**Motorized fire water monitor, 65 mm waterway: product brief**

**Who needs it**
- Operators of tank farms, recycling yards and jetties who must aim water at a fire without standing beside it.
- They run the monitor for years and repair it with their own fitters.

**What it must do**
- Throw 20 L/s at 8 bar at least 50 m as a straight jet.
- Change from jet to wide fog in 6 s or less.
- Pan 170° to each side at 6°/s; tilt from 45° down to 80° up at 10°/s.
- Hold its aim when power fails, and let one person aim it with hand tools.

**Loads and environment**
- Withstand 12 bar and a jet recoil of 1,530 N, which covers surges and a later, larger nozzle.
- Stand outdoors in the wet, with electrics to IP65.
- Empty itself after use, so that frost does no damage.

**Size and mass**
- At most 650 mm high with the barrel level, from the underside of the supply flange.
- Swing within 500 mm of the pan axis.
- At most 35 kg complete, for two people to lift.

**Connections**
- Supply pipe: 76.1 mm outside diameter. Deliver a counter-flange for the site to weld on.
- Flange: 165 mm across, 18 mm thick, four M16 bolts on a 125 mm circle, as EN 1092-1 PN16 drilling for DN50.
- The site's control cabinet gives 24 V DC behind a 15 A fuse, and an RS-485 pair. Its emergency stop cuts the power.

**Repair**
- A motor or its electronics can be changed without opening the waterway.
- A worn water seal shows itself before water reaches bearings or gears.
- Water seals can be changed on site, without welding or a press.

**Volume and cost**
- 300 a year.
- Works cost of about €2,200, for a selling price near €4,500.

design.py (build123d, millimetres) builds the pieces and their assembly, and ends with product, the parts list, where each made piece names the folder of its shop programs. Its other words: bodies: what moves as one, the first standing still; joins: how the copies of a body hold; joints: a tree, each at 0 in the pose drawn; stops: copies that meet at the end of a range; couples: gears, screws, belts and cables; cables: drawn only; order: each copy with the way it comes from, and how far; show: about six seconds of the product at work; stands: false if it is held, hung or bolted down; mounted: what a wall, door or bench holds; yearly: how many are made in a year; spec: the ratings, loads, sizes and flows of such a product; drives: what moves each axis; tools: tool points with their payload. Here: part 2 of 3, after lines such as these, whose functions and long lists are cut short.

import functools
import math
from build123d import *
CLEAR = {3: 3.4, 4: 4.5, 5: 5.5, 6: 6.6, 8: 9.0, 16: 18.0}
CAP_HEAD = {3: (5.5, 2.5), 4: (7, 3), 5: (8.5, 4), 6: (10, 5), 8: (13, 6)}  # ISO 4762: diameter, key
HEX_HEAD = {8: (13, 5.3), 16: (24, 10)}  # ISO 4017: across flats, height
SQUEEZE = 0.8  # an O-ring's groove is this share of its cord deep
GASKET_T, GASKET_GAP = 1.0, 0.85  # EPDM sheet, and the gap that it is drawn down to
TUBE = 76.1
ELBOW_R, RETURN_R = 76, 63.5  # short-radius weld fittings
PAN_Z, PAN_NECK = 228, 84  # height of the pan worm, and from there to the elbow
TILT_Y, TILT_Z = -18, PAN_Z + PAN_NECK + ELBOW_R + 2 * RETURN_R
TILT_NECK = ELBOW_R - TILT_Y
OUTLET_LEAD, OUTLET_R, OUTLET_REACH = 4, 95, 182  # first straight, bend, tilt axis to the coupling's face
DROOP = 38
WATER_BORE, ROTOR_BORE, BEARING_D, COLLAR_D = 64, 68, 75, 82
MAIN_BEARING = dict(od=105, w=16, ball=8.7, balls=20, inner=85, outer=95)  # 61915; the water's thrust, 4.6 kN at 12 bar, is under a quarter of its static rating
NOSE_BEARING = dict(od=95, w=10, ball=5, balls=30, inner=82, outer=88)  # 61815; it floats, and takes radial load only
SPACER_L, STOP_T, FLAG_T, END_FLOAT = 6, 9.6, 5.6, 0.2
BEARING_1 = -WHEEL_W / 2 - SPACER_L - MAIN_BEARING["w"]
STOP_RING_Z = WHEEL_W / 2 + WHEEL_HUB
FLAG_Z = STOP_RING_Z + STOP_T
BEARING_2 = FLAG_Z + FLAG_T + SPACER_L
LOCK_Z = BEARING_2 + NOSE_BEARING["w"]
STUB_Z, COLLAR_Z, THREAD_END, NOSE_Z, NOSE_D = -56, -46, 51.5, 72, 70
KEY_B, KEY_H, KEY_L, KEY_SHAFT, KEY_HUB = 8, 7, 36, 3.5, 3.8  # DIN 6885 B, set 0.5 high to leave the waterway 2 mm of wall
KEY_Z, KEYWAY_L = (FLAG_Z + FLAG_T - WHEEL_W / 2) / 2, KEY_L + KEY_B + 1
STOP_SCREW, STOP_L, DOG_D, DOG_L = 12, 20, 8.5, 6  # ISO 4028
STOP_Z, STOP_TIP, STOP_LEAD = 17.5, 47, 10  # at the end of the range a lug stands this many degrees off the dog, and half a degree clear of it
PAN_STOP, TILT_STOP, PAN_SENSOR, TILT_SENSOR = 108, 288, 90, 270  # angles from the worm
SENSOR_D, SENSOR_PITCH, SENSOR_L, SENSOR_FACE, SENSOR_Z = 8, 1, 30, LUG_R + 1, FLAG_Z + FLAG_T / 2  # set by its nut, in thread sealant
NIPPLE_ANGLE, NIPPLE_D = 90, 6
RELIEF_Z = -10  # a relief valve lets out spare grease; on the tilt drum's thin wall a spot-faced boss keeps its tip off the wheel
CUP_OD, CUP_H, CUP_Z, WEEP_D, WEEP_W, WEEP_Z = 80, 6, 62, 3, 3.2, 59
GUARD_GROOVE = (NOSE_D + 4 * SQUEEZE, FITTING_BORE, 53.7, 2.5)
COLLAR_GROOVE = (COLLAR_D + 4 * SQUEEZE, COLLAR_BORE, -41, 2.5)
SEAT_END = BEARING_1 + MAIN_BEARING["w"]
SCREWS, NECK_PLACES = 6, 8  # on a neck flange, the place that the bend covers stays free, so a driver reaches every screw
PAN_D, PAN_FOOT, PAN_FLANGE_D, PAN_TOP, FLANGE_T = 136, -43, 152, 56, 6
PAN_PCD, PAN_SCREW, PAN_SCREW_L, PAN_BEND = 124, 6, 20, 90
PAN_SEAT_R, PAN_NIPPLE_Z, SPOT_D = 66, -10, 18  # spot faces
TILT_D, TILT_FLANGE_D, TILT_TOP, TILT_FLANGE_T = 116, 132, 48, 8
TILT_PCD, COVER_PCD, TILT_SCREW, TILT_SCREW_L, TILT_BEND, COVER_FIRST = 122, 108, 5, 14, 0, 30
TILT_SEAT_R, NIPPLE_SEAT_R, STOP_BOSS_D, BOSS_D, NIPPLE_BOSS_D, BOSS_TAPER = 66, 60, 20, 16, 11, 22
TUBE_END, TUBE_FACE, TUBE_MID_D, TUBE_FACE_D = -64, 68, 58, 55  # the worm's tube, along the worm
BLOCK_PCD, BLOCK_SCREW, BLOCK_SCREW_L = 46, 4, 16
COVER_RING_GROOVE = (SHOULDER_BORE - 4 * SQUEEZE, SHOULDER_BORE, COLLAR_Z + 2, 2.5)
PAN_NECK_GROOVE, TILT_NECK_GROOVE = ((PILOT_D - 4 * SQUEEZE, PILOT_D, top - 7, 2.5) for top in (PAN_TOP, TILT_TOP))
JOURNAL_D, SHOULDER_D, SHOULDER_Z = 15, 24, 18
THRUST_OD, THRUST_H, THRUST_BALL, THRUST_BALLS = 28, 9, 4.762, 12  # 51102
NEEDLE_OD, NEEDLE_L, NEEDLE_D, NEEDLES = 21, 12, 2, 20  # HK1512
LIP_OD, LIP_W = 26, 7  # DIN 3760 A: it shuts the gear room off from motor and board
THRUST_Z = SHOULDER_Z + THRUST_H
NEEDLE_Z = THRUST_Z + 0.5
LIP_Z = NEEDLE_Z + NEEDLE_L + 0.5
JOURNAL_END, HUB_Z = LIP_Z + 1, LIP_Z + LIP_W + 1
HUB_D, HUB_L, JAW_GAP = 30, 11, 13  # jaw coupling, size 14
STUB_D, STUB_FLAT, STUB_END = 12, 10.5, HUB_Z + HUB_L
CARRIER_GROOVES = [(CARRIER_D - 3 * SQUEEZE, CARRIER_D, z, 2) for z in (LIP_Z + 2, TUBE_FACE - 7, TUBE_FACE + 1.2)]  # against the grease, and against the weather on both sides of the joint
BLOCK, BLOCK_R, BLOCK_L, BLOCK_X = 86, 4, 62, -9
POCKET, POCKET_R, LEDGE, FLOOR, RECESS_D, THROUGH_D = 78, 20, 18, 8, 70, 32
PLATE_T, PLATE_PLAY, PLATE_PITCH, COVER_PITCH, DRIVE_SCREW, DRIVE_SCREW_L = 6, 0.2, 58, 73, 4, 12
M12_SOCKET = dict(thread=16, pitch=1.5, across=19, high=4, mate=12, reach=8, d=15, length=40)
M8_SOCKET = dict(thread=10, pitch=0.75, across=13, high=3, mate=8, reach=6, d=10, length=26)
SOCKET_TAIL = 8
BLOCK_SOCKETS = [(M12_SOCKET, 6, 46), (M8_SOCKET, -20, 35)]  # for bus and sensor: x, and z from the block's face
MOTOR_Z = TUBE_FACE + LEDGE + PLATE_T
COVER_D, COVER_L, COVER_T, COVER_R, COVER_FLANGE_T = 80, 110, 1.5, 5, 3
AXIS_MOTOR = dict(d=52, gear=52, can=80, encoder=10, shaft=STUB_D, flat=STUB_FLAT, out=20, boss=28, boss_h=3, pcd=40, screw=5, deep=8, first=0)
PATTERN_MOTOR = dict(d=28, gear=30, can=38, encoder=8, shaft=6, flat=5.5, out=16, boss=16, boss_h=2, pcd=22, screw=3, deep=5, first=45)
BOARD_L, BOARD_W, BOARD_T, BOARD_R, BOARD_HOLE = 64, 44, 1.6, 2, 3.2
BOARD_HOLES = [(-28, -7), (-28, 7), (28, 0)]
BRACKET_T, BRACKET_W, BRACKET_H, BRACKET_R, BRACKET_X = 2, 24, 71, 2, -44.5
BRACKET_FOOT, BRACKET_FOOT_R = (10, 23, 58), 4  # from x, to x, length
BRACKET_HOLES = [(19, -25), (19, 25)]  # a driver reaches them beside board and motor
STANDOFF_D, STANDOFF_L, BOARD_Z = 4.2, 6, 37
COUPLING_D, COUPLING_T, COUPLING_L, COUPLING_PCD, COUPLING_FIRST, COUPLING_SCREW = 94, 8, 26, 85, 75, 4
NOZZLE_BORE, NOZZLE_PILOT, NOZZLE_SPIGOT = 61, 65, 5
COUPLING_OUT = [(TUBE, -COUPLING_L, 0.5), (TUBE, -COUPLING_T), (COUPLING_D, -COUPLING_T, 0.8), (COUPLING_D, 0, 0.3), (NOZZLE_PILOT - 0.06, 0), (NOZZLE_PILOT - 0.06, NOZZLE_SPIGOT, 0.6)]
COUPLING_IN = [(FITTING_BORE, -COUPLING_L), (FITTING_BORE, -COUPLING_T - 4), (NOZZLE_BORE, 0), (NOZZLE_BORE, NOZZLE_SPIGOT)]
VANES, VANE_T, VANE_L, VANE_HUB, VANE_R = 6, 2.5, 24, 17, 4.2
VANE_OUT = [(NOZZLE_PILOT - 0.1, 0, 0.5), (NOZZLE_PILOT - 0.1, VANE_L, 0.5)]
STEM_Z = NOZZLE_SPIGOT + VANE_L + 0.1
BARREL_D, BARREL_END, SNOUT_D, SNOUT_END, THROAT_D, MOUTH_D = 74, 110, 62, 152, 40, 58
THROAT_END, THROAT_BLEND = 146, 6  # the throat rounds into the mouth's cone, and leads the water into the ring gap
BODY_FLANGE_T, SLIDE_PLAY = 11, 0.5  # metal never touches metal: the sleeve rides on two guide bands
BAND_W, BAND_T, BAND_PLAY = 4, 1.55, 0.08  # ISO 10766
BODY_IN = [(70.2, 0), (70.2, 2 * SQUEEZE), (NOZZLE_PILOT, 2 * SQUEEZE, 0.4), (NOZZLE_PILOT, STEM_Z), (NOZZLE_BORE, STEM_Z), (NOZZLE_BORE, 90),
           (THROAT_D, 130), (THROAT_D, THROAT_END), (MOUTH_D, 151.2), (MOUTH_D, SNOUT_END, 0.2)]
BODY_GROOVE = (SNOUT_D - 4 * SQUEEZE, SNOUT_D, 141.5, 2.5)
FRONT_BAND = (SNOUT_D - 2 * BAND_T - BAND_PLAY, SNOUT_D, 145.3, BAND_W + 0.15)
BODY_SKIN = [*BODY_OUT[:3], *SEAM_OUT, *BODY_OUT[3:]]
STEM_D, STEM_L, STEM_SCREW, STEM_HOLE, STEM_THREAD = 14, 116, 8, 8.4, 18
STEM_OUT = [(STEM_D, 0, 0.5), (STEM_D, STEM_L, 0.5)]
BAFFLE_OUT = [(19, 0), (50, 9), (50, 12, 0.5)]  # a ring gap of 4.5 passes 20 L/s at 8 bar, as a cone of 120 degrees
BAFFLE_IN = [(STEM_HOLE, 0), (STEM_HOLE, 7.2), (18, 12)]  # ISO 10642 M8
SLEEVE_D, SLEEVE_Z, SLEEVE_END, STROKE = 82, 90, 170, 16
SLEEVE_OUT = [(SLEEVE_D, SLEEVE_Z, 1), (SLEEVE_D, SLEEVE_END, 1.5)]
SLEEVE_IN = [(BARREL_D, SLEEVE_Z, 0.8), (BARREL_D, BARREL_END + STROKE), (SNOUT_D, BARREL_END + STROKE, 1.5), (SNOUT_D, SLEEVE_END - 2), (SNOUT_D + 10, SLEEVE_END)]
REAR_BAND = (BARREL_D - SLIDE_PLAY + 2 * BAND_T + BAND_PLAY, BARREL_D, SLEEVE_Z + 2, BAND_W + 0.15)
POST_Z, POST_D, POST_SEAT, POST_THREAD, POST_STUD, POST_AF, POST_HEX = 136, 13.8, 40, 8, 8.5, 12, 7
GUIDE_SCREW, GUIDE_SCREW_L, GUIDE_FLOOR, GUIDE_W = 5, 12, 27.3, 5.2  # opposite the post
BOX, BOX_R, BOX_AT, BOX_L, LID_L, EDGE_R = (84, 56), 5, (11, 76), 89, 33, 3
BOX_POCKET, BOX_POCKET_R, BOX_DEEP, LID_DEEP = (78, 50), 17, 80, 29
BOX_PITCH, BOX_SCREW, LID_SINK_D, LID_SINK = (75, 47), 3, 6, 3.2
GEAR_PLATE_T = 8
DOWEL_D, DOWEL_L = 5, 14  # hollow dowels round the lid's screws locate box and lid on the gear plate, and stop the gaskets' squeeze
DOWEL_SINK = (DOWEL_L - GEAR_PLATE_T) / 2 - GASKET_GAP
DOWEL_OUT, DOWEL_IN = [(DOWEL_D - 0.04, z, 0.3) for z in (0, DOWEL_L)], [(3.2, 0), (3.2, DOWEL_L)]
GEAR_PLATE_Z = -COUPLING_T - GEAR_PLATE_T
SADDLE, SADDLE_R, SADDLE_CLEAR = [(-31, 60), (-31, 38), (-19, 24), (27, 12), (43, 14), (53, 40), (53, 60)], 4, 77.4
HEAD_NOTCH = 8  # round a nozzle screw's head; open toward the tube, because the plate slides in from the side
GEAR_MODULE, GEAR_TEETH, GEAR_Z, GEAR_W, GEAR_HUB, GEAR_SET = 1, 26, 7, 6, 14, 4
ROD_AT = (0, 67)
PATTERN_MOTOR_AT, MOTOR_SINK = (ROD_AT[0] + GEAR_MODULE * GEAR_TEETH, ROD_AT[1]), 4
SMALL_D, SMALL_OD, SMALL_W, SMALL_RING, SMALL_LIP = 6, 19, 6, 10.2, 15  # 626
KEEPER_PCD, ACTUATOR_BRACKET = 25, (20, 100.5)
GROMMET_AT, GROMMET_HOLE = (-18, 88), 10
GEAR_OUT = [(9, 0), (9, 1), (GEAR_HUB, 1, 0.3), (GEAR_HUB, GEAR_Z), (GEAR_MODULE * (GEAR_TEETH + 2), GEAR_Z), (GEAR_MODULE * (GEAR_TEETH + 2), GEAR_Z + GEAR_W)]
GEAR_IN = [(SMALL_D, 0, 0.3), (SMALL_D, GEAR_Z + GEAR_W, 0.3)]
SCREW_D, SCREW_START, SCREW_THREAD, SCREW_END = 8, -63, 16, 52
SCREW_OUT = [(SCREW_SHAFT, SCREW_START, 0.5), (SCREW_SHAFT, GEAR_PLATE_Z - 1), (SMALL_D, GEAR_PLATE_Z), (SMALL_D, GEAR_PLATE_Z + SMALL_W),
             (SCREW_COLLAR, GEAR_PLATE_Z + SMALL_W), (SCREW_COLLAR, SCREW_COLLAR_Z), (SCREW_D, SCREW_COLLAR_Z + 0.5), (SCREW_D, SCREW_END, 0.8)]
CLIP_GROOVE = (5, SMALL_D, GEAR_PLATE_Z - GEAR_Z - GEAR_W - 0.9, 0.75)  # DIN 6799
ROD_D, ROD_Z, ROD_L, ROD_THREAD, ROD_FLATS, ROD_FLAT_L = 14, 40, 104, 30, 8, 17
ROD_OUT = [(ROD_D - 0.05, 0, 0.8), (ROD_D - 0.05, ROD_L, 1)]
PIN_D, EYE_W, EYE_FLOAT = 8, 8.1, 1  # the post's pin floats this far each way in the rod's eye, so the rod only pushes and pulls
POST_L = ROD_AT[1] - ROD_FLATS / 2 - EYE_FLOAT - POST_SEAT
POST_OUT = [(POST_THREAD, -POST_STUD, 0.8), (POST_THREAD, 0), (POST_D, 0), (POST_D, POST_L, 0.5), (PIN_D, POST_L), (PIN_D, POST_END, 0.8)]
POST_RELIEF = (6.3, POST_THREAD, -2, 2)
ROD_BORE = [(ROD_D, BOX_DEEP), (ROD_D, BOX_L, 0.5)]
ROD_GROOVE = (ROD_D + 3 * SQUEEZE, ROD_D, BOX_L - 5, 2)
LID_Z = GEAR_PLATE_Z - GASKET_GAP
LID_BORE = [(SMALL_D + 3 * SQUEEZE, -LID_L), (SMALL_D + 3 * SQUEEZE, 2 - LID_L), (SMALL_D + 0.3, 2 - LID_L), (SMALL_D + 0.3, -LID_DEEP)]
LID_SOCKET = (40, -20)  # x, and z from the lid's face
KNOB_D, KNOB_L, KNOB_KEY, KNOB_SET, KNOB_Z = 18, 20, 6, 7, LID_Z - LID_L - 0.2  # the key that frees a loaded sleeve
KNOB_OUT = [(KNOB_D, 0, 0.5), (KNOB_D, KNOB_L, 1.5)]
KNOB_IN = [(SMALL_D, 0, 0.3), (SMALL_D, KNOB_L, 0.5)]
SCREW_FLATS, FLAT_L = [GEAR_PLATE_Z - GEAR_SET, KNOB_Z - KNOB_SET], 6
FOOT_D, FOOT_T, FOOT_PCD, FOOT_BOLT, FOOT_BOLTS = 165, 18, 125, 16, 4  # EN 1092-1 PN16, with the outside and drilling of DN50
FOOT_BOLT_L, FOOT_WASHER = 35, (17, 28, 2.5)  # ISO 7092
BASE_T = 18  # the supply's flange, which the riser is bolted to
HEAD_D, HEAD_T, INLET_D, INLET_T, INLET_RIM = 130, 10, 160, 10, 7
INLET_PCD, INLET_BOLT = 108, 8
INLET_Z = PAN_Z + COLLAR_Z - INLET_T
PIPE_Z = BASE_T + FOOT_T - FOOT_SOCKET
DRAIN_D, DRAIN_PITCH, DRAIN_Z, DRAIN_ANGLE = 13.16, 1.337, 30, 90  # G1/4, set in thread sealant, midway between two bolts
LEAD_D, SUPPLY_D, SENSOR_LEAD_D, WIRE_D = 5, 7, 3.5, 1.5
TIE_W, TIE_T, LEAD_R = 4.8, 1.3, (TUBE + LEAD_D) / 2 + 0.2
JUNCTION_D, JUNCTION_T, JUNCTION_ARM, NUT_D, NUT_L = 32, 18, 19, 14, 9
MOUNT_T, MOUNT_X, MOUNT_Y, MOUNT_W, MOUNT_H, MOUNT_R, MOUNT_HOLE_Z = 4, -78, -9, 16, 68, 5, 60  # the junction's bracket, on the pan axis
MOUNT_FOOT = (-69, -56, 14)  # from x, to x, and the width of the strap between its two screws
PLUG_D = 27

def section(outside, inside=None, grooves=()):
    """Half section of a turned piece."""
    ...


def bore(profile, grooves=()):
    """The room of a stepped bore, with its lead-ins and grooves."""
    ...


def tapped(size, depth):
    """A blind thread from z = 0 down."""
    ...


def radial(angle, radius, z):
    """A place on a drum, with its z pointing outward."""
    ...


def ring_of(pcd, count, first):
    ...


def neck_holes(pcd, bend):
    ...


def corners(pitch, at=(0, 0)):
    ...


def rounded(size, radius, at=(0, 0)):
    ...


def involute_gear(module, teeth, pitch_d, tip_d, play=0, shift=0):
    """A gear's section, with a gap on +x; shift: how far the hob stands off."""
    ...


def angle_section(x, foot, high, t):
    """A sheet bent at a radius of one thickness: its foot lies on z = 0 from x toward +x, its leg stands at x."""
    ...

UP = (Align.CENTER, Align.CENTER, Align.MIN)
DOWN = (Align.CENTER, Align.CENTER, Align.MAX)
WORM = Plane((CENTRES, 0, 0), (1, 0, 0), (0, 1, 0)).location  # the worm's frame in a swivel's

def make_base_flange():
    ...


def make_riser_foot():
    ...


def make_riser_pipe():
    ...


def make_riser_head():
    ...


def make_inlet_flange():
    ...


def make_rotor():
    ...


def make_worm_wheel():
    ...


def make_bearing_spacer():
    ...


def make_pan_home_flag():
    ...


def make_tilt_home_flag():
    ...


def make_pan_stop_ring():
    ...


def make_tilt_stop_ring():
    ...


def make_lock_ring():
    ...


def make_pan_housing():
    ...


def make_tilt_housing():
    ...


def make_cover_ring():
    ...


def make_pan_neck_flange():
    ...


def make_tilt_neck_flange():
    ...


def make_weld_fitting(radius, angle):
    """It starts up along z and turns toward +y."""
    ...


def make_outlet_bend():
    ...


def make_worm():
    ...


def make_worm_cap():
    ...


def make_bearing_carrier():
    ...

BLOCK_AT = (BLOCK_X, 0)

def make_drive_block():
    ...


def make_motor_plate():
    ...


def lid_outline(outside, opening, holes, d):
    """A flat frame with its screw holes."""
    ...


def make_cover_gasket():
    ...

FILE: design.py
def make_cover_flange():
    with BuildPart() as flange:
        extrude(rounded(BLOCK, BLOCK_R), COVER_FLANGE_T)
        Hole(COVER_D / 2 - COVER_T)
        with Locations(*corners(COVER_PITCH)):
            Hole(CLEAR[DRIVE_SCREW] / 2)
    return flange.part


def make_motor_cover():
    with BuildPart() as cover:  # its closed end lies on z = 0
        Cylinder(COVER_D / 2, COVER_L, align=UP)
        fillet(cover.edges().sort_by(Axis.Z)[0], COVER_R)
        offset(amount=-COVER_T, openings=cover.faces().sort_by(Axis.Z)[-1])
    return cover.part


def make_drive_board():
    with BuildPart() as board:
        extrude(rounded((BOARD_L, BOARD_W), BOARD_R), BOARD_T)
        with Locations(*BOARD_HOLES):
            Hole(BOARD_HOLE / 2)
    return board.part


BOARD = Plane((STANDOFF_L, 0, BOARD_Z), (0, 0, 1), (1, 0, 0)).location  # the board's frame in its bracket's


def bracket_foot():
    start, end, length = BRACKET_FOOT
    with BuildSketch() as foot:
        add(rounded((end - start, length), BRACKET_FOOT_R, ((start + end) / 2, 0)))
        with Locations((-BRACKET_X, 0)):
            Circle(AXIS_MOTOR["d"] / 2 + 2, mode=Mode.SUBTRACT)
        with Locations(*BRACKET_HOLES):
            Circle(CLEAR[3] / 2, mode=Mode.SUBTRACT)
    return foot.sketch


def make_board_bracket():
    with BuildPart() as bracket:
        extrude(angle_section(0, BRACKET_FOOT[0], BRACKET_H, BRACKET_T), BRACKET_W / 2, both=True)
        fillet(bracket.edges().filter_by(Axis.X).group_by(Axis.Z)[-1], BRACKET_R)
        extrude(bracket_foot(), BRACKET_T)
        with Locations(*[BOARD * Pos(x, y) for x, y in BOARD_HOLES]):
            Hole(STANDOFF_D / 2, STANDOFF_L)
    return bracket.part


# ================================================================ nozzle
COUPLING_HOLES = ring_of(COUPLING_PCD, 4, COUPLING_FIRST)  # for the nozzle; the first lies in the gear plate's notch
ACTUATOR_HOLES = ring_of(COUPLING_PCD, 4, COUPLING_FIRST - 45)[:2]  # threads in the coupling ring, so the actuator comes off alone


def make_coupling_ring():
    with BuildPart() as ring:
        revolve(section(COUPLING_OUT, COUPLING_IN), Axis.Z)
        with Locations(*COUPLING_HOLES):
            Hole(CLEAR[COUPLING_SCREW] / 2)
        with Locations(*ACTUATOR_HOLES):
            Hole(COUPLING_SCREW / 2)
    return ring.part


def make_nozzle_body():
    with BuildPart() as body:
        revolve(section(BODY_SKIN, BODY_IN, [BODY_GROOVE, FRONT_BAND]), Axis.Z)
        fillet(body.edges().sort_by_distance((0, THROAT_D / 2, THROAT_END))[0], THROAT_BLEND)
        with Locations(*COUPLING_HOLES):
            Hole(COUPLING_SCREW / 2, BODY_FLANGE_T)
        with BuildSketch(Plane.XZ.offset(GUIDE_FLOOR)):  # the guide screw's slot ends the stroke forward
            with Locations((0, POST_Z - STROKE / 2)):
                SlotCenterToCenter(STROKE, GUIDE_W, rotation=90)
        extrude(amount=5, mode=Mode.SUBTRACT)
    return body.part


def vane_windows():
    with BuildSketch() as windows:
        Circle(NOZZLE_BORE / 2)
        Circle(VANE_HUB / 2, mode=Mode.SUBTRACT)
        with PolarLocations(NOZZLE_BORE / 4, VANES):
            Rectangle(NOZZLE_BORE / 2 + 1, VANE_T, mode=Mode.SUBTRACT)
        fillet(windows.vertices(), VANE_R)
    return windows.sketch


def make_straightener():
    with BuildPart() as vanes:
        revolve(section(VANE_OUT), Axis.Z)
        Hole(STEM_HOLE / 2)
        extrude(vane_windows(), VANE_L, mode=Mode.SUBTRACT)
    return vanes.part


def make_stem():
    with BuildPart() as stem:
        revolve(section(STEM_OUT), Axis.Z)
        with Locations(Pos(0, 0, STEM_L), Rot(180, 0, 0)):
            add(tapped(STEM_SCREW, STEM_THREAD), mode=Mode.SUBTRACT)
    return stem.part


def make_baffle():
    with BuildPart() as baffle:
        revolve(section(BAFFLE_OUT, BAFFLE_IN), Axis.Z)
    return baffle.part


SLEEVE_HOLES = [(90, POST_THREAD), (270, GUIDE_SCREW)]
SLEEVE_FLAT = POST_D + 1


def make_pattern_sleeve():
    with BuildPart() as sleeve:
        revolve(section(SLEEVE_OUT, SLEEVE_IN, [REAR_BAND]), Axis.Z)
        for angle, screw in SLEEVE_HOLES:
            with Locations(radial(angle, POST_SEAT, POST_Z)):
                Box(SLEEVE_FLAT, SLEEVE_D, 5, align=UP, mode=Mode.SUBTRACT)
                Hole(screw / 2, 12)
    return sleeve.part


def make_sleeve_post():
    with BuildPart() as post:
        revolve(section(POST_OUT, grooves=[POST_RELIEF]), Axis.Z)
        with BuildSketch(Plane.XY.offset(POST_L)):
            Circle(POST_D)
            RegularPolygon(POST_AF / 2, 6, major_radius=False, mode=Mode.SUBTRACT)
        extrude(amount=-POST_HEX, mode=Mode.SUBTRACT)
    return post.part


# ================================================================ nozzle actuator
BOX_HOLES = corners(BOX_PITCH, BOX_AT)
KEEPERS = [(ROD_AT[0] + x, ROD_AT[1] + y) for x, y in ring_of(KEEPER_PCD, 2, 45)]
PATTERN_MOTOR_HOLES = [(PATTERN_MOTOR_AT[0] + x, PATTERN_MOTOR_AT[1] + y) for x, y in ring_of(PATTERN_MOTOR["pcd"], 4, PATTERN_MOTOR["first"])]
GEAR_PLATE_TAPS = [(ACTUATOR_BRACKET[0] + y, ACTUATOR_BRACKET[1] - x) for x, y in BRACKET_HOLES]
SMALL_SEAT = [(SMALL_OD, 0, 0.3), (SMALL_OD, SMALL_W), (SMALL_LIP, SMALL_W), (SMALL_LIP, GEAR_PLATE_T)]
MOTOR_SEAT = [(PATTERN_MOTOR["boss"] + 0.1, 0), (PATTERN_MOTOR["boss"] + 0.1, GEAR_PLATE_T - MOTOR_SINK),
              (PATTERN_MOTOR["d"] + 0.5, GEAR_PLATE_T - MOTOR_SINK), (PATTERN_MOTOR["d"] + 0.5, GEAR_PLATE_T, 0.3)]
BOX_THREAD, BOX_SCREW_L = 12, 50


def gear_plate_outline():
    with BuildSketch() as plate:
        Polygon(*SADDLE, align=None)
        add(rounded(BOX, BOX_R, BOX_AT))
        Circle(SADDLE_CLEAR / 2, mode=Mode.SUBTRACT)
        fillet([v for v in plate.vertices() if v.Y < BOX_AT[1] - BOX[1] / 2 and math.hypot(v.X, v.Y) > SADDLE_CLEAR / 2 + 0.1], SADDLE_R)
        x, y = COUPLING_HOLES[0]
        with Locations((x, y - HEAD_NOTCH / 2)):
            SlotCenterToCenter(HEAD_NOTCH, HEAD_NOTCH, rotation=90, mode=Mode.SUBTRACT)
    return plate.sketch


def make_gear_plate():
    with BuildPart() as plate:
        extrude(gear_plate_outline(), GEAR_PLATE_T)
        add([Pos(*ROD_AT) * bore(SMALL_SEAT), Pos(*PATTERN_MOTOR_AT) * bore(MOTOR_SEAT)], mode=Mode.SUBTRACT)
        for d, places in ((CLEAR[COUPLING_SCREW], ACTUATOR_HOLES), (DOWEL_D, BOX_HOLES), (CLEAR[3], PATTERN_MOTOR_HOLES), (3, KEEPERS + GEAR_PLATE_TAPS), (GROMMET_HOLE, [GROMMET_AT])):
            with Locations(*places):
                Hole(d / 2, GEAR_PLATE_T)
    return plate.part


def make_actuator_box():
    with BuildPart() as box:
        extrude(rounded(BOX, BOX_R, BOX_AT), BOX_L)
        fillet(box.edges().group_by(Axis.Z)[-1], EDGE_R)
        extrude(rounded(BOX_POCKET, BOX_POCKET_R, BOX_AT), BOX_DEEP, mode=Mode.SUBTRACT)
        add(Pos(*ROD_AT) * bore(ROD_BORE, [ROD_GROOVE]), mode=Mode.SUBTRACT)
        with Locations(*[Location((x, y, 0), (180, 0, 0)) for x, y in BOX_HOLES]):
            add(tapped(BOX_SCREW, BOX_THREAD), mode=Mode.SUBTRACT)
            Hole(DOWEL_D / 2, DOWEL_SINK)
    return box.part


def make_actuator_lid():
    with BuildPart() as lid:
        extrude(rounded(BOX, BOX_R, BOX_AT), -LID_L)
        fillet(lid.edges().group_by(Axis.Z)[0], EDGE_R / 2)
        extrude(rounded(BOX_POCKET, BOX_POCKET_R, BOX_AT), -LID_DEEP, mode=Mode.SUBTRACT)
        add(Pos(*ROD_AT) * bore(LID_BORE), mode=Mode.SUBTRACT)
        with Locations(*[Location((x, y, -LID_L), (180, 0, 0)) for x, y in BOX_HOLES]):
            CounterBoreHole(CLEAR[BOX_SCREW] / 2, LID_SINK_D / 2, LID_SINK)
        with Locations(*BOX_HOLES):
            Hole(DOWEL_D / 2, DOWEL_SINK)
        with Locations(Location((LID_SOCKET[0], BOX_AT[1] - BOX[1] / 2, LID_SOCKET[1]), (90, 0, 0))):
            Hole(M8_SOCKET["thread"] / 2, 12)
    return lid.part


def make_hollow_dowel():
    with BuildPart() as dowel:
        revolve(section(DOWEL_OUT, DOWEL_IN), Axis.Z)
    return dowel.part


def make_actuator_gasket():
    with BuildPart() as gasket:
        extrude(lid_outline(rounded(BOX, BOX_R), rounded(BOX_POCKET, BOX_POCKET_R), corners(BOX_PITCH), DOWEL_D), GASKET_T)
    return gasket.part


def make_lead_screw():
    with BuildPart() as screw:
        revolve(section(SCREW_OUT, grooves=[CLIP_GROOVE]), Axis.Z)
        with Locations(*[(0, PATTERN_MOTOR["flat"] - SMALL_D / 2, z) for z in SCREW_FLATS]):
            Box(SMALL_D, SMALL_D, FLAT_L, align=(Align.CENTER, Align.MIN, Align.CENTER), mode=Mode.SUBTRACT)
    return screw.part


def make_spur_gear():
    with BuildPart() as gear:
        revolve(section([*GEAR_OUT[:-3], (GEAR_HUB, GEAR_Z + GEAR_W)]), Axis.Z)
        extrude(Pos(0, 0, GEAR_Z) * involute_gear(GEAR_MODULE, GEAR_TEETH, GEAR_MODULE * GEAR_TEETH - 0.1, GEAR_OUT[-1][0]), GEAR_W)
        add(bore(GEAR_IN), mode=Mode.SUBTRACT)
        with Locations(radial(90, 0, GEAR_SET)):
            Cylinder(1.5, GEAR_HUB / 2, align=UP, mode=Mode.SUBTRACT)
    return gear.part


def rod_eye():
    with BuildSketch(Plane.XZ) as eye:
        with Locations((0, POST_Z - ROD_Z)):
            SlotOverall(PIN_D + 2 * EYE_FLOAT, EYE_W)
    return eye.sketch


def make_push_rod():
    with BuildPart() as rod:
        revolve(section(ROD_OUT), Axis.Z)
        with Locations(Rot(180, 0, 0)):
            add(tapped(SCREW_D, ROD_THREAD), mode=Mode.SUBTRACT)
        with BuildSketch(Plane.XY.offset(ROD_L)):
            Circle(ROD_D)
            Rectangle(2 * ROD_D, ROD_FLATS, mode=Mode.SUBTRACT)
        extrude(amount=-ROD_FLAT_L, mode=Mode.SUBTRACT)
        extrude(rod_eye(), ROD_D, both=True, mode=Mode.SUBTRACT)
    return rod.part


def make_override_knob():
    with BuildPart() as knob:
        revolve(section(KNOB_OUT, KNOB_IN), Axis.Z)
        extrude(hexagon(KNOB_KEY + 0.1, KNOB_L), -KNOB_KEY, mode=Mode.SUBTRACT)
        with Locations(radial(90, 0, KNOB_SET)):
            Cylinder(1.5, KNOB_D, align=UP, mode=Mode.SUBTRACT)
    return knob.part


# ================================================================ wiring
MOUNT_HOLES = neck_holes(PAN_PCD, PAN_BEND)[1:3]


def mount_foot():
    start, end, wide = MOUNT_FOOT
    first, second = map(Vector, MOUNT_HOLES)
    with BuildSketch() as foot:
        with Locations((start, MOUNT_Y)):
            Rectangle(end - start, MOUNT_W, align=(Align.MIN, Align.CENTER))
        SlotCenterPoint((first + second) / 2, first, wide)
        with Locations(*MOUNT_HOLES):
            Circle(CLEAR[PAN_SCREW] / 2, mode=Mode.SUBTRACT)
    return foot.sketch


def make_junction_bracket():
    with BuildPart() as bracket:
        extrude(Pos(0, MOUNT_Y) * angle_section(MOUNT_X, MOUNT_FOOT[0], MOUNT_H, MOUNT_T), MOUNT_W / 2, both=True)
        fillet(bracket.edges().filter_by(Axis.X).group_by(Axis.Z)[-1], MOUNT_R)
        extrude(mount_foot(), MOUNT_T)
        with Locations(Location((MOUNT_X, MOUNT_Y, MOUNT_HOLE_Z), (0, 90, 0))):
            Hole(CLEAR[4] / 2)
    return bracket.part


# ================================================================ bought parts
def make_shank(d, length):
    with BuildPart() as shank:
        revolve(section([(d, -length, min(0.12 * d, 0.6)), (d, 0)]), Axis.Z)
    return shank.part


def hexagon(across, z=0):
    with BuildSketch(Plane.XY.offset(z)) as shape:
        RegularPolygon(across / 2, 6, major_radius=False)
    return shape.sketch


def make_cap_screw(d, length):
    head, key = CAP_HEAD[d]
    with BuildPart() as screw:
        add(make_shank(d, length))
        revolve(section([(head, 0), (head, d, 0.1 * d)]), Axis.Z)
        extrude(hexagon(key, d), -0.55 * d, mode=Mode.SUBTRACT)
    return screw.part


def make_hex_bolt(d, length):
    across, high = HEX_HEAD[d]
    with BuildPart() as bolt:
        extrude(hexagon(across), high)
        revolve(section([(1.16 * across, 0), (1.16 * across, high, 0.08 * across)]), Axis.Z, mode=Mode.INTERSECT)
        add(make_shank(d, length))
    return bolt.part


def make_set_screw(d, length):
    with BuildPart() as screw:
        add(make_shank(d, length))
        extrude(hexagon(d / 2), -0.39 * length, mode=Mode.SUBTRACT)
    return screw.part


def make_stop_screw():
    with BuildPart() as screw:
        revolve(section([(DOG_D, -STOP_L, 0.3), (DOG_D, DOG_L - STOP_L), (STOP_SCREW, DOG_L - STOP_L, 0.8), (STOP_SCREW, 0, 0.6)]), Axis.Z)
        extrude(hexagon(STOP_SCREW / 2), -8, mode=Mode.SUBTRACT)
    return screw.part


def make_pan_screw():
    with BuildPart() as screw:  # M3 x 6
        add(make_shank(3, 6))
        revolve(section([(5.6, 0), (5.6, 1.1), (3.2, 2.4)]), Axis.Z)
        with Locations((0, 0, 2.4), Location((0, 0, 2.4), (0, 0, 90))):
            Box(3, 0.7, 2.8, mode=Mode.SUBTRACT)
    return screw.part


def make_countersunk_screw():
    with BuildPart() as screw:  # M8 x 25
        revolve(section([(8, -25, 0.8), (8, -4.95), (17.9, 0)]), Axis.Z)
        extrude(hexagon(5), -4, mode=Mode.SUBTRACT)
    return screw.part


def make_nut(d, across, high, crown=0):
    with BuildPart() as nut:
        extrude(hexagon(across), high)
        if crown:
            Cylinder(across / 2 - 0.3, high + crown, align=UP)
        Hole(d / 2)
    return nut.part


def make_ring(inside, outside, high):
    """Washers, standoffs and the rings of a small bearing."""
    with BuildPart() as ring:
        Cylinder(outside / 2, high, align=UP)
        Hole(inside / 2)
    return ring.part


def make_o_ring(inside, cord):
    with BuildPart() as ring:
        Torus((inside + cord) / 2, cord / 2)
    return ring.part


def make_e_clip():
    with BuildPart() as clip:
        with BuildSketch():
            Circle(5.5)
            Circle(2.5, mode=Mode.SUBTRACT)
            Rectangle(6, 4.1, align=(Align.MIN, Align.CENTER), mode=Mode.SUBTRACT)
        extrude(amount=0.7)
    return clip.part


def make_key():
    with BuildPart() as key:
        Box(KEY_L, KEY_B, KEY_H, align=UP)
        chamfer(key.edges().filter_by(Axis.X), 0.3)
    return key.part


def make_bearing_ring(b, outer):
    inside, outside = (b["outer"], b["od"]) if outer else (BEARING_D, b["inner"])
    with BuildPart() as ring:
        with BuildSketch(Plane.XZ) as half:
            with Locations(((inside + outside) / 4, b["w"] / 2)):
                Rectangle((outside - inside) / 2, b["w"])
            chamfer(half.vertices(), 0.4)
            with Locations(((BEARING_D + b["od"]) / 4, b["w"] / 2)):
                Circle(b["ball"] * 0.52, mode=Mode.SUBTRACT)
                if outer:  # its two seals
                    with GridLocations(0, b["w"] - 2, 1, 2):
                        Rectangle((b["outer"] - b["inner"]) / 2, 0.8)
        revolve(axis=Axis.Z)
    return ring.part


def make_bearing_balls(b):
    middle = (BEARING_D + b["od"]) / 4
    with BuildPart() as balls:
        with BuildSketch(Plane.XZ):  # the cage
            with Locations((middle, b["w"] / 2 + b["ball"] * 0.2)):
                Rectangle(b["ball"] * 0.35, b["ball"] * 0.8)
        revolve(axis=Axis.Z)
        with Locations((0, 0, b["w"] / 2)):
            with PolarLocations(middle, b["balls"]):
                Sphere(b["ball"] / 2)
    return balls.part


THRUST_WASHER_T, THRUST_RACE = (THRUST_H - 0.55 * THRUST_BALL) / 2, (JOURNAL_D + THRUST_OD) / 4


def make_thrust_housing_washer():
    with BuildPart() as washer:
        revolve(section([(THRUST_OD, 0, 0.3), (THRUST_OD, THRUST_WASHER_T)], [(JOURNAL_D + 1, 0, 0.3), (JOURNAL_D + 1, THRUST_WASHER_T)]), Axis.Z)
        with Locations((0, 0, THRUST_H / 2 + 0.02 * THRUST_BALL - 0.02)):
            Torus(THRUST_RACE, 0.52 * THRUST_BALL, mode=Mode.SUBTRACT)
    return washer.part


def make_thrust_shaft_washer():
    with BuildPart() as washer:  # with the balls in their cage
        revolve(section([(THRUST_OD - 0.2, 0, 0.3), (THRUST_OD - 0.2, THRUST_WASHER_T)], [(JOURNAL_D, 0, 0.3), (JOURNAL_D, THRUST_WASHER_T)]), Axis.Z)
        with Locations((0, 0, THRUST_H / 2)):
            with PolarLocations(THRUST_RACE, THRUST_BALLS):
                Sphere(THRUST_BALL / 2)
            add(Pos(0, 0, -0.8) * make_ring(2 * THRUST_RACE - 1.16 * THRUST_BALL, 2 * THRUST_RACE + 1.16 * THRUST_BALL, 1.6))
    return washer.part


def make_needle_cup():
    with BuildPart() as cup:
        Cylinder(NEEDLE_OD / 2, NEEDLE_L)
        fillet(cup.edges().filter_by(GeomType.CIRCLE), 0.8)
        Cylinder(NEEDLE_OD / 2 - 1, NEEDLE_L - 2, mode=Mode.SUBTRACT)
        Hole(JOURNAL_D / 2 + 0.2 * NEEDLE_D)
    return cup.part


def make_needles():
    middle = (JOURNAL_D + NEEDLE_D) / 2
    with BuildPart() as needles:
        Cylinder(middle + 0.25 * NEEDLE_D, NEEDLE_L - 2.2)  # the cage
        Hole(middle - 0.2 * NEEDLE_D)
        with PolarLocations(middle, NEEDLES):
            Cylinder(NEEDLE_D / 2 - 0.01, NEEDLE_L - 3.4)
    return needles.part


def make_cup_seal():
    r, w, h = NOSE_D / 2, (CUP_OD - NOSE_D) / 2, CUP_H
    half = [(0.2, 1), (0.42, 1), (0.58, 0.82), (0.45, 0.4), (0.48, 0.06), (0.43, 0)]
    with BuildPart() as seal:  # its lips, drawn free, open to +z, toward the water
        with BuildSketch(Plane.XZ):
            Polygon((r + w / 2, 0.55 * h), *((r + w * (0.5 - a), h * b) for a, b in half), *((r + w * (0.5 + a), h * b) for a, b in half[::-1]), align=None)
        revolve(axis=Axis.Z)
    return seal.part


def make_shaft_seal():
    r, h, w = JOURNAL_D / 2, (LIP_OD - JOURNAL_D) / 2, LIP_W
    ring = [(0.93, 0), (1, 0.1), (1, 0.9), (0.93, 1), (0.76, 1), (0.72, 0.95), (0.72, 0.28)]
    lip = [(0.3, 0.28), (0.25, 0.42), (0.3, 0.56), (0.3, 0.76), (0.36, 0.8), (0.36, 0.88), (0.3, 0.95), (0.23, 0.95), (0, 0.72), (0.205, 0.28), (0.22, 0)]
    with BuildPart() as seal:  # its open side, with the garter spring, faces the grease at +z
        with BuildSketch(Plane.XZ):
            Polygon(*[(r + a * h, b * w) for a, b in ring], *[(r + a * w, b * w) for a, b in lip], align=None)
            with Locations((r + 0.34 * w, 0.66 * w)):
                Circle(0.07 * w)
        revolve(axis=Axis.Z)
    return seal.part


def make_guide_band(inside):
    with BuildPart() as band:
        add(make_ring(inside, inside + 2 * BAND_T, BAND_W))
        Box(inside, 1.5, 2 * BAND_W + 1, align=(Align.MIN, Align.CENTER, Align.CENTER), mode=Mode.SUBTRACT)  # its cut
    return band.part


def sectors(inside, angles, wide):
    with BuildSketch() as jaws:
        for angle in angles:
            Polygon((0, 0), *((HUB_D * math.cos(math.radians(angle + a)), HUB_D * math.sin(math.radians(angle + a))) for a in (-wide / 2, wide / 2)), align=None)
        Circle(HUB_D / 2, mode=Mode.INTERSECT)
        Circle(inside, mode=Mode.SUBTRACT)
    return jaws.sketch


def make_coupling_hub():
    with BuildPart() as hub:
        with BuildSketch():
            Circle(HUB_D / 2)
            Circle(STUB_D / 2, mode=Mode.SUBTRACT)
            with Locations((0, STUB_FLAT - STUB_D / 2 + 0.02)):  # a D bore
                Rectangle(STUB_D, 2, align=(Align.CENTER, Align.MIN))
        extrude(amount=HUB_L)
        extrude(Pos(0, 0, HUB_L) * sectors(6.5, (0, 180), 44), JAW_GAP - 1.5)
        with Locations(radial(90, 0, HUB_L / 2)):
            Cylinder(2, HUB_D, align=UP, mode=Mode.SUBTRACT)
    return hub.part


def make_coupling_spider():
    with BuildPart() as spider:
        extrude(sectors(5, (45, 135, 225, 315), 46), JAW_GAP - 2)
        Cylinder(6.3, JAW_GAP - 2, align=UP)
        Hole(3.5)
    return spider.part


def make_gearbox(m):
    with BuildPart() as box:
        revolve(section([(m["d"], -m["gear"], 0.4), (m["d"], 0, 0.4), (m["boss"], 0), (m["boss"], m["boss_h"], 0.3)],
                        grooves=[(m["d"] - 0.8, m["d"], z, 0.5) for z in (2 - m["gear"], -m["deep"] - 1)]), Axis.Z)
        with Locations(*ring_of(m["pcd"], 4, m["first"])):
            Hole(m["screw"] / 2, m["deep"])
        Hole(m["shaft"] / 2 + 0.1, m["deep"])
    return box.part


def make_motor(m):
    end = -m["gear"] - m["can"]
    with BuildPart() as motor:
        revolve(section([(0.9 * m["d"], end - m["encoder"], 0.6), (0.9 * m["d"], end), (m["d"] - 0.2, end, 1), (m["d"] - 0.2, -m["gear"])]), Axis.Z)
        with Locations((0, 0, end - m["encoder"])):  # six-way socket on the encoder's cap
            Box(0.2 * m["d"], 0.5 * m["d"], 2, align=DOWN)
    return motor.part


def make_motor_shaft(m):
    with BuildPart() as shaft:
        revolve(section([(m["shaft"], -m["deep"]), (m["shaft"], m["out"], 0.4)]), Axis.Z)
        with Locations((0, m["flat"] - m["shaft"] / 2, m["boss_h"] + 2)):
            Box(m["shaft"], m["shaft"], m["out"], align=(Align.CENTER, Align.MIN, Align.MIN), mode=Mode.SUBTRACT)
    return shaft.part


def make_panel_socket(s):
    top = s["high"] + s["reach"] + 1
    with BuildPart() as socket:
        revolve(section([(s["thread"], -SOCKET_TAIL, 0.5), (s["thread"], s["high"]), (s["mate"], s["high"]), (s["mate"], top, 0.4)]), Axis.Z)
        extrude(hexagon(s["across"]), s["high"])
        with BuildSketch(Plane.XY.offset(top)):  # the cup, with its key and four pins
            Circle(0.36 * s["mate"])
            with Locations((0.36 * s["mate"], 0)):
                Rectangle(1, 0.8, mode=Mode.SUBTRACT)
            with PolarLocations(0.21 * s["mate"], 4, 45):
                Circle(0.5, mode=Mode.SUBTRACT)
        extrude(amount=-s["reach"], mode=Mode.SUBTRACT)
    return socket.part


def make_cable_plug(s):
    d, length = s["d"], s["length"]
    with BuildPart() as plug:  # ring nut, moulded body and bend relief
        revolve(section([(d, 0, 0.5), (d, 0.3 * length, 0.5), (d - 1, 0.3 * length), (d - 1, 0.7 * length), (LEAD_D + 2, length)],
                        [(s["mate"], 0), (s["mate"], s["reach"]), (0, s["reach"]), (0, length - 6), (LEAD_D + 0.2, length - 6), (LEAD_D + 0.2, length)]), Axis.Z)
    return plug.part


def make_grommet():
    with BuildPart() as grommet:
        revolve(section([(14, -1.5, 0.7), (14, GEAR_PLATE_T + 1.5, 0.7)], [(7, -1.5, 0.5), (7, GEAR_PLATE_T + 1.5, 0.5)], [(GROMMET_HOLE, 14, 0, GEAR_PLATE_T)]), Axis.Z)
    return grommet.part


def make_grease_nipple():
    with BuildPart() as nipple:
        revolve(section([(NIPPLE_D, -5.5, 0.6), (NIPPLE_D, 3), (4.9, 4.4), (4.9, 5.8), (6.5, 6.8), (6.5, 7.9), (3.2, 10.5)], [(2.5, -5.5), (2.5, 3), (0, 3), (0, 10.5)]), Axis.Z)
        extrude(hexagon(7), 3)
    return nipple.part


def make_relief_valve():
    with BuildPart() as valve:  # its shoulder lies on z = 0
        revolve(section([(NIPPLE_D, -5.5, 0.6), (NIPPLE_D, 0), (7, 0), (7, 7.5, 1)], [(2.5, -5.5), (2.5, 2.5), (0, 2.5), (0, 7.5)]), Axis.Z)
        extrude(hexagon(8, 3), 3)
    return valve.part


def make_home_sensor():
    with BuildPart() as sensor:  # its face lies on z = 0
        revolve(section([(SENSOR_D, 0, 0.5), (SENSOR_D, SENSOR_L - 5), (6.5, SENSOR_L - 5), (6.5, SENSOR_L, 1)]), Axis.Z)
    return sensor.part


def make_drain_valve():
    with BuildPart() as valve:  # a ball that shuts under pressure and drops open without it
        revolve(section([(DRAIN_D, -7, 1), (DRAIN_D, 2), (15, 2), (15, 22, 2)]), Axis.Z)
        extrude(hexagon(17, 2), 7)
        Hole(3, 10)
        with Locations((0, 0, 22)):
            Hole(2, 6)
    return valve.part


def make_cable_tie(over_lead):
    with BuildPart() as tie:  # round the tube; the lead lies on +x
        for grow, mode in ((TIE_T, Mode.ADD), (0, Mode.SUBTRACT)):
            big, small = TUBE / 2 + 0.05 + grow, LEAD_D / 2 + 0.2 + grow
            lean = math.acos((big - small) / LEAD_R)
            with BuildSketch():
                Circle(big)
                if over_lead:
                    a, b = (big * math.cos(lean), big * math.sin(lean)), (LEAD_R + small * math.cos(lean), small * math.sin(lean))
                    Polygon((a[0], -a[1]), (b[0], -b[1]), b, a, align=None)
                    with Locations((LEAD_R, 0)):
                        Circle(small)
            extrude(amount=TIE_W / 2, both=True, mode=mode)
        with Locations(radial(-35, TUBE / 2 + 0.5, 0)):
            Box(7.9, 8, 5.6, align=UP)
    return tie.part

def make_junction():
    with BuildPart() as junction:
        revolve(section([(JUNCTION_D, 0, 1), (JUNCTION_D, JUNCTION_T, 2)]), Axis.Z)
        with Locations(*[radial(angle, JUNCTION_ARM, JUNCTION_T / 2) for angle in (45, 135, 225, 315)]):
            Cylinder(6, 8, align=DOWN)
        Hole(CLEAR[4] / 2)
    return junction.part


def make_junction_nut():
    with BuildPart() as nut:
        with BuildSketch():
            RegularPolygon(NUT_D / 2, 12)
            Circle(SUPPLY_D / 2 + 0.2, mode=Mode.SUBTRACT)
        extrude(amount=NUT_L)
    return nut.part


def make_supply_plug():
    with BuildPart() as plug:
        revolve(section([(16.7, 0, 0.5), (16.7, 3.5), (PLUG_D, 3.5, 0.6), (PLUG_D, 15.6, 0.6), (22, 15.6), (22, 34), (16, 37), (16, 45, 1)],
                        [(0, 0), (0, 25), (SUPPLY_D + 0.4, 25), (SUPPLY_D + 0.4, 45)]), Axis.Z)
        with Locations(*ring_of(11, 4, 45)):
            Hole(1.1, 12)
    return plug.part


# ================================================================ where things stand
FLIP = Rot(0, 180, 0)
WORLD, RISER, PAN = Location(), Location((0, 0, BASE_T)), Location((0, 0, PAN_Z))
TILT = Plane((0, TILT_Y, TILT_Z), (0, 0, -1), (0, 1, 0)).location
SWIVELS = (PAN, TILT)
WORMS = [swivel * WORM for swivel in SWIVELS]
BLOCKS = [worm * Pos(0, 0, TUBE_FACE) for worm in WORMS]
COVERS = [block * Pos(BLOCK_X, 0, BLOCK_L + GASKET_GAP) for block in BLOCKS]
MOTORS = [worm * Pos(0, 0, MOTOR_Z) * FLIP for worm in WORMS]
HUBS = [worm * place for worm in WORMS for place in (Pos(0, 0, HUB_Z), Pos(0, 0, HUB_Z + 2 * HUB_L + JAW_GAP) * FLIP * Rot(0, 0, 90))]
THRUSTS = [worm * turn * Pos(0, 0, -THRUST_Z) for worm in WORMS for turn in (Pos(), FLIP)]
MAIN_BEARINGS, NOSE_BEARINGS = ([swivel * Pos(0, 0, z) for swivel in SWIVELS] for z in (BEARING_1, BEARING_2))
NEEDLE_SEATS = [worm * Pos(0, 0, side * (NEEDLE_Z + NEEDLE_L / 2)) for worm in WORMS for side in (-1, 1)]
OUTLET = Location((0, TILT_Y + STUB_Z, TILT_Z), (0, DROOP, 0))
NOZZLE = OUTLET * Plane((OUTLET_REACH, -OUTLET_LEAD - OUTLET_R, 0), (0, 0, 1), (1, 0, 0)).location
LEAD_SCREW = NOZZLE * Pos(*ROD_AT)
PATTERN_DRIVE = NOZZLE * Pos(*PATTERN_MOTOR_AT, -COUPLING_T - MOTOR_SINK) * FLIP
MESH = Rot(0, 0, 180 / GEAR_TEETH)
GEARS = [LEAD_SCREW * Pos(0, 0, GEAR_PLATE_Z) * FLIP, PATTERN_DRIVE * Pos(0, 0, GEAR_PLATE_T - MOTOR_SINK) * MESH]
KNOB = LEAD_SCREW * Pos(0, 0, KNOB_Z) * FLIP
BRACKETS = [*(worm * Pos(BRACKET_X, 0, MOTOR_Z) for worm in WORMS), NOZZLE * Location((*ACTUATOR_BRACKET, -COUPLING_T), (0, 0, -90))]
BUS_SOCKETS, SMALL_SOCKETS = ([block * Location((x, -BLOCK / 2, z), (90, 0, 0)) for block in BLOCKS] for _, x, z in BLOCK_SOCKETS)
SMALL_SOCKETS.append(NOZZLE * Location((LID_SOCKET[0], BOX_AT[1] - BOX[1] / 2, LID_Z + LID_SOCKET[1]), (90, 0, 0)))
BUS_PLUGS, SMALL_PLUGS = ([place * Pos(0, 0, size["high"] + 1) for place in places] for size, places in ((M12_SOCKET, BUS_SOCKETS), (M8_SOCKET, SMALL_SOCKETS)))
STOPS = [PAN * radial(PAN_STOP, STOP_TIP + STOP_L, STOP_Z), TILT * radial(TILT_STOP, STOP_TIP + STOP_L, STOP_Z)]
SENSORS = [swivel * radial(angle, SENSOR_FACE, SENSOR_Z) for swivel, angle in zip(SWIVELS, (PAN_SENSOR, TILT_SENSOR))]
NIPPLES = [PAN * radial(NIPPLE_ANGLE, PAN_SEAT_R, PAN_NIPPLE_Z), TILT * radial(NIPPLE_ANGLE, NIPPLE_SEAT_R, 0)]
RELIEFS = [PAN * radial(PAN_STOP, PAN_D / 2, RELIEF_Z), TILT * radial(TILT_SENSOR, NIPPLE_SEAT_R, RELIEF_Z)]
DRAIN = radial(DRAIN_ANGLE, TUBE / 2, PIPE_Z + DRAIN_Z)
MOUNT = PAN * Pos(0, 0, PAN_TOP + FLANGE_T)
JUNCTION = MOUNT * Location((MOUNT_X, MOUNT_Y, MOUNT_HOLE_Z), (0, -90, -45))
PORTS = [JUNCTION * radial(angle, JUNCTION_ARM, JUNCTION_T / 2) for angle in (45, 135, 225, 315)]  # tilt drive, pan drive, supply, nozzle
PLUG = Location((150, -440, PLUG_D / 2), (0, 0, 195)) * Rot(0, 90, 0)
PAN_SCREWS = [MOUNT * Pos(*hole, MOUNT_T * (hole in MOUNT_HOLES)) for hole in neck_holes(PAN_PCD, PAN_BEND)]
POST = NOZZLE * radial(90, POST_SEAT, POST_Z)


def middle(groove):
    return Pos(0, 0, groove[2] + groove[3] / 2)


def on_bend(along, around):
    """A section of the outlet bend: z with the flow, x turned from the top toward the outer side."""
    return OUTLET * Location((OUTLET_R, -OUTLET_LEAD, 0), (0, 0, along)) * Plane((-OUTLET_R, 0, 0), (0, 0, 1), (0, -1, 0)).location * Rot(0, 0, around)


TIES = [on_bend(8, 72), NOZZLE * Location((0, 0, -61), (0, 0, -4)), TILT * Location((0, 0, TILT_NECK - 8), (0, 0, 180))]


if __name__ == "__main__":
    rotor, wheel, spacer, lock_ring, key = make_rotor(), make_worm_wheel(), make_bearing_spacer(), make_lock_ring(), make_key()
    (main_inner, main_outer), (nose_inner, nose_outer) = ([make_bearing_ring(b, outer) for outer in (False, True)] for b in (MAIN_BEARING, NOSE_BEARING))
    main_balls, nose_balls = make_bearing_balls(MAIN_BEARING), make_bearing_balls(NOSE_BEARING)
    housing_washer, shaft_washer = make_thrust_housing_washer(), make_thrust_shaft_washer()
    worm, cap, carrier, needle_cup, needles = make_worm(), make_worm_cap(), make_bearing_carrier(), make_needle_cup(), make_needles()
    hub, spider, block, plate = make_coupling_hub(), make_coupling_spider(), make_drive_block(), make_motor_plate()
    gearbox, motor, motor_shaft = make_gearbox(AXIS_MOTOR), make_motor(AXIS_MOTOR), make_motor_shaft(AXIS_MOTOR)
    cover_gasket, cover_flange, cover = make_cover_gasket(), make_cover_flange(), make_motor_cover()
    board, bracket, standoff, pan_screw = make_drive_board(), make_board_bracket(), make_ring(3, STANDOFF_D, STANDOFF_L), make_pan_screw()
    gear, actuator_gasket, dowel, tie, junction_nut = make_spur_gear(), make_actuator_gasket(), make_hollow_dowel(), make_cable_tie(True), make_junction_nut()
    (bus_socket, bus_plug), (small_socket, small_plug) = ((make_panel_socket(size), make_cable_plug(size)) for size in (M12_SOCKET, M8_SOCKET))
    cup_seal, nipple, sensor, sensor_nut = make_cup_seal(), make_grease_nipple(), make_home_sensor(), make_nut(SENSOR_D, 13, 4)
    stop_screw, relief_valve, shaft_seal = make_stop_screw(), make_relief_valve(), make_shaft_seal()
    cap_screw, hex_bolt, set_screw, o_ring, ring = (functools.cache(f) for f in (make_cap_screw, make_hex_bolt, make_set_screw, make_o_ring, make_ring))
    assembly = Compound(children=[
        Location() * make_base_flange(),  # Base flange-1
        RISER * make_riser_foot(),  # Riser foot-1
        Location((0, 0, PIPE_Z), (0, 0, DRAIN_ANGLE)) * make_riser_pipe(),  # Riser pipe-1
        Location((0, 0, INLET_Z - HEAD_T)) * make_riser_head(),  # Riser head-1
        DRAIN * make_drain_valve(),  # Drain valve-1
        *[RISER * Pos(x, y, FOOT_T) * ring(*FOOT_WASHER) for x, y in ring_of(FOOT_PCD, FOOT_BOLTS, 45)],  # Foot washer
        *[RISER * Pos(x, y, FOOT_T + FOOT_WASHER[2]) * hex_bolt(FOOT_BOLT, FOOT_BOLT_L) for x, y in ring_of(FOOT_PCD, FOOT_BOLTS, 45)],  # Foot bolt, thread lock
        *[Pos(0, 0, z - SQUEEZE) * o_ring(86, 2) for z in (BASE_T, INLET_Z)],  # Flange O-ring
        Location((0, 0, INLET_Z)) * make_inlet_flange(),  # Inlet flange-1
        *[Pos(x, y, INLET_Z - HEAD_T) * FLIP * hex_bolt(INLET_BOLT, 20) for x, y in ring_of(INLET_PCD, SCREWS, 0)],  # Inlet bolt, thread lock

        *[swivel * rotor for swivel in SWIVELS],  # Rotor
        *[place * main_inner for place in MAIN_BEARINGS],  # Main bearing inner ring
        *[place * main_balls for place in MAIN_BEARINGS],  # Main bearing balls
        *[place * main_outer for place in MAIN_BEARINGS],  # Main bearing outer ring
        *[place * nose_inner for place in NOSE_BEARINGS],  # Swivel bearing inner ring
        *[place * nose_balls for place in NOSE_BEARINGS],  # Swivel bearing balls
        *[place * nose_outer for place in NOSE_BEARINGS],  # Swivel bearing outer ring
        *[swivel * Pos(0, 0, z) * spacer for swivel in SWIVELS for z in (SEAT_END, BEARING_2 - SPACER_L)],  # Bearing spacer
        *[swivel * radial(0, BEARING_D / 2 - KEY_SHAFT, KEY_Z) * key for swivel in SWIVELS],  # Key
        *[swivel * wheel for swivel in SWIVELS],  # Worm wheel
        PAN * Pos(0, 0, STOP_RING_Z) * make_pan_stop_ring(),  # Pan stop ring-1
        TILT * Pos(0, 0, STOP_RING_Z) * make_tilt_stop_ring(),  # Tilt stop ring-1
        PAN * Pos(0, 0, FLAG_Z) * make_pan_home_flag(),  # Pan home flag-1
        TILT * Pos(0, 0, FLAG_Z) * make_tilt_home_flag(),  # Tilt home flag-1
        *[swivel * Pos(0, 0, LOCK_Z) * lock_ring for swivel in SWIVELS],  # Lock ring
        *[swivel * Pos(0, 0, CUP_Z) * cup_seal for swivel in SWIVELS],  # Cup seal
        *[swivel * middle(GUARD_GROOVE) * o_ring(NOSE_D, 2) for swivel in SWIVELS],  # Guard O-ring
        *[swivel * middle(COLLAR_GROOVE) * o_ring(82, 2) for swivel in SWIVELS],  # Collar O-ring
        *[swivel * middle(groove) * o_ring(102, 2) for swivel, groove in zip(SWIVELS, (PAN_NECK_GROOVE, TILT_NECK_GROOVE))],  # Neck O-ring
        *[place * stop_screw for place in STOPS],  # Stop screw, thread lock
        *[place * sensor for place in SENSORS],  # Home sensor
        *[place * Pos(0, 0, seat - SENSOR_FACE) * sensor_nut for place, seat in zip(SENSORS, (PAN_SEAT_R, TILT_SEAT_R))],  # Sensor nut
        *[place * nipple for place in NIPPLES],  # Grease nipple
        *[place * relief_valve for place in RELIEFS],  # Relief valve

        PAN * make_pan_housing(),  # Pan housing-1
        PAN * make_pan_neck_flange(),  # Pan neck flange-1
        *[place * cap_screw(PAN_SCREW, PAN_SCREW_L) for place in PAN_SCREWS],  # Pan flange screw, thread lock
        PAN * Pos(0, 0, PAN_NECK) * make_weld_fitting(ELBOW_R, 90),  # Elbow-1
        Plane((0, ELBOW_R, TILT_Z - 2 * RETURN_R), (-1, 0, 0), (0, 1, 0)).location * make_weld_fitting(RETURN_R, 180),  # Return bend-1
        TILT * make_tilt_neck_flange(),  # Tilt neck flange-1
        *[TILT * Pos(x, y, TILT_TOP + FLANGE_T) * cap_screw(TILT_SCREW, TILT_SCREW_L) for x, y in neck_holes(TILT_PCD, TILT_BEND)],  # Tilt flange screw, thread lock
        TILT * make_tilt_housing(),  # Tilt housing-1
        TILT * make_cover_ring(),  # Cover ring-1
        TILT * middle(COVER_RING_GROOVE) * o_ring(91, 2),  # Cover ring O-ring-1
        *[TILT * Pos(x, y, COLLAR_Z - FLANGE_T) * FLIP * cap_screw(TILT_SCREW, TILT_SCREW_L) for x, y in ring_of(COVER_PCD, SCREWS, COVER_FIRST)],  # Cover ring screw, thread lock

        *[place * worm for place in WORMS],  # Worm
        *[place * housing_washer for place in THRUSTS],  # Thrust bearing housing washer
        *[place * Pos(0, 0, THRUST_H) * FLIP * shaft_washer for place in THRUSTS],  # Thrust bearing shaft washer
        *[place * needle_cup for place in NEEDLE_SEATS],  # Needle bearing cup
        *[place * needles for place in NEEDLE_SEATS],  # Needle bearing needles
        *[place * carrier for place in WORMS],  # Bearing carrier
        *[place * Pos(0, 0, LIP_Z + LIP_W) * FLIP * shaft_seal for place in WORMS],  # Shaft seal
        *[place * middle(groove) * o_ring(35, 1.5) for place in WORMS for groove in CARRIER_GROOVES],  # Carrier O-ring
        *[place * Pos(0, 0, TUBE_END) * FLIP * cap for place in WORMS],  # Worm cap
        *[place * Pos(0, 0, TUBE_END + 0.75 * SQUEEZE) * o_ring(30, 1.5) for place in WORMS],  # Cap O-ring
        *[place * hub for place in HUBS],  # Coupling hub
        *[place * radial(90, STUB_FLAT - STUB_D / 2 + 10, HUB_L / 2) * set_screw(4, 10) for place in HUBS],  # Hub set screw, thread lock
        *[place * Pos(0, 0, HUB_Z + HUB_L + 1) * spider for place in WORMS],  # Coupling spider
        *[place * block for place in BLOCKS],  # Drive block
        *[place * Pos(x, y, FLOOR) * ring(4.5, 7, 1) for place in BLOCKS for x, y in ring_of(BLOCK_PCD, 4, 45)],  # Sealing washer
        *[place * Pos(x, y, FLOOR + 1) * cap_screw(BLOCK_SCREW, BLOCK_SCREW_L) for place in BLOCKS for x, y in ring_of(BLOCK_PCD, 4, 45)],  # Block screw, thread lock
        *[place * Pos(0, 0, LEDGE) * plate for place in BLOCKS],  # Motor plate
        *[place * Pos(x, y, LEDGE + PLATE_T) * cap_screw(DRIVE_SCREW, DRIVE_SCREW_L) for place in BLOCKS for x, y in corners(PLATE_PITCH, BLOCK_AT)],  # Plate screw, thread lock
        MOTORS[0] * gearbox,  # Pan gearbox-1
        MOTORS[0] * motor,  # Pan motor-1
        MOTORS[0] * Rot(0, 0, 90) * motor_shaft,  # Pan motor shaft-1
        MOTORS[1] * gearbox,  # Tilt gearbox-1
        MOTORS[1] * motor,  # Tilt motor-1
        MOTORS[1] * Rot(0, 0, 90) * motor_shaft,  # Tilt motor shaft-1
        *[place * Pos(x, y, PLATE_T) * cap_screw(AXIS_MOTOR["screw"], 12) for place in MOTORS for x, y in ring_of(AXIS_MOTOR["pcd"], 4, AXIS_MOTOR["first"])],  # Motor screw, thread lock
        *[place * Pos(0, 0, -(GASKET_GAP + GASKET_T) / 2) * cover_gasket for place in COVERS],  # Cover gasket
        *[place * cover_flange for place in COVERS],  # Cover flange
        *[place * Pos(0, 0, COVER_FLANGE_T + COVER_L) * FLIP * cover for place in COVERS],  # Motor cover
        *[place * Pos(x, y, COVER_FLANGE_T) * cap_screw(DRIVE_SCREW, DRIVE_SCREW_L) for place in COVERS for x, y in corners(COVER_PITCH)],  # Cover screw, thread lock

        *[place * bracket for place in BRACKETS],  # Board bracket
        *[place * Pos(x, y, BRACKET_T) * pan_screw for place in BRACKETS for x, y in BRACKET_HOLES],  # Bracket screw, thread lock
        *[place * BOARD * Pos(x, y, -STANDOFF_L) * standoff for place in BRACKETS for x, y in BOARD_HOLES],  # Standoff
        *[place * BOARD * board for place in BRACKETS],  # Drive board
        *[place * BOARD * Pos(x, y, BOARD_T) * pan_screw for place in BRACKETS for x, y in BOARD_HOLES],  # Board screw, thread lock
        *[place * bus_socket for place in BUS_SOCKETS],  # Bus socket
        *[place * bus_plug for place in BUS_PLUGS],  # Bus plug
        *[place * small_socket for place in SMALL_SOCKETS],  # Small socket
        *[place * small_plug for place in SMALL_PLUGS],  # Small plug

        OUTLET * make_outlet_bend(),  # Outlet bend-1
        NOZZLE * make_coupling_ring(),  # Coupling ring-1
        NOZZLE * Pos(0, 0, SQUEEZE) * o_ring(66, 2),  # Nozzle O-ring-1
        NOZZLE * make_nozzle_body(),  # Nozzle body-1
        *[NOZZLE * Pos(x, y, -COUPLING_T) * FLIP * cap_screw(COUPLING_SCREW, 16) for x, y in COUPLING_HOLES],  # Nozzle screw, thread lock
        *[NOZZLE * Pos(x, y, GEAR_PLATE_Z) * FLIP * cap_screw(COUPLING_SCREW, 14) for x, y in ACTUATOR_HOLES],  # Actuator screw, thread lock
        NOZZLE * Pos(0, 0, STEM_Z - VANE_L) * make_straightener(),  # Straightener-1
        NOZZLE * Pos(0, 0, STEM_Z) * make_stem(),  # Stem-1
        NOZZLE * Pos(0, 0, STEM_Z - VANE_L) * FLIP * cap_screw(STEM_SCREW, 40),  # Stem screw, thread lock-1
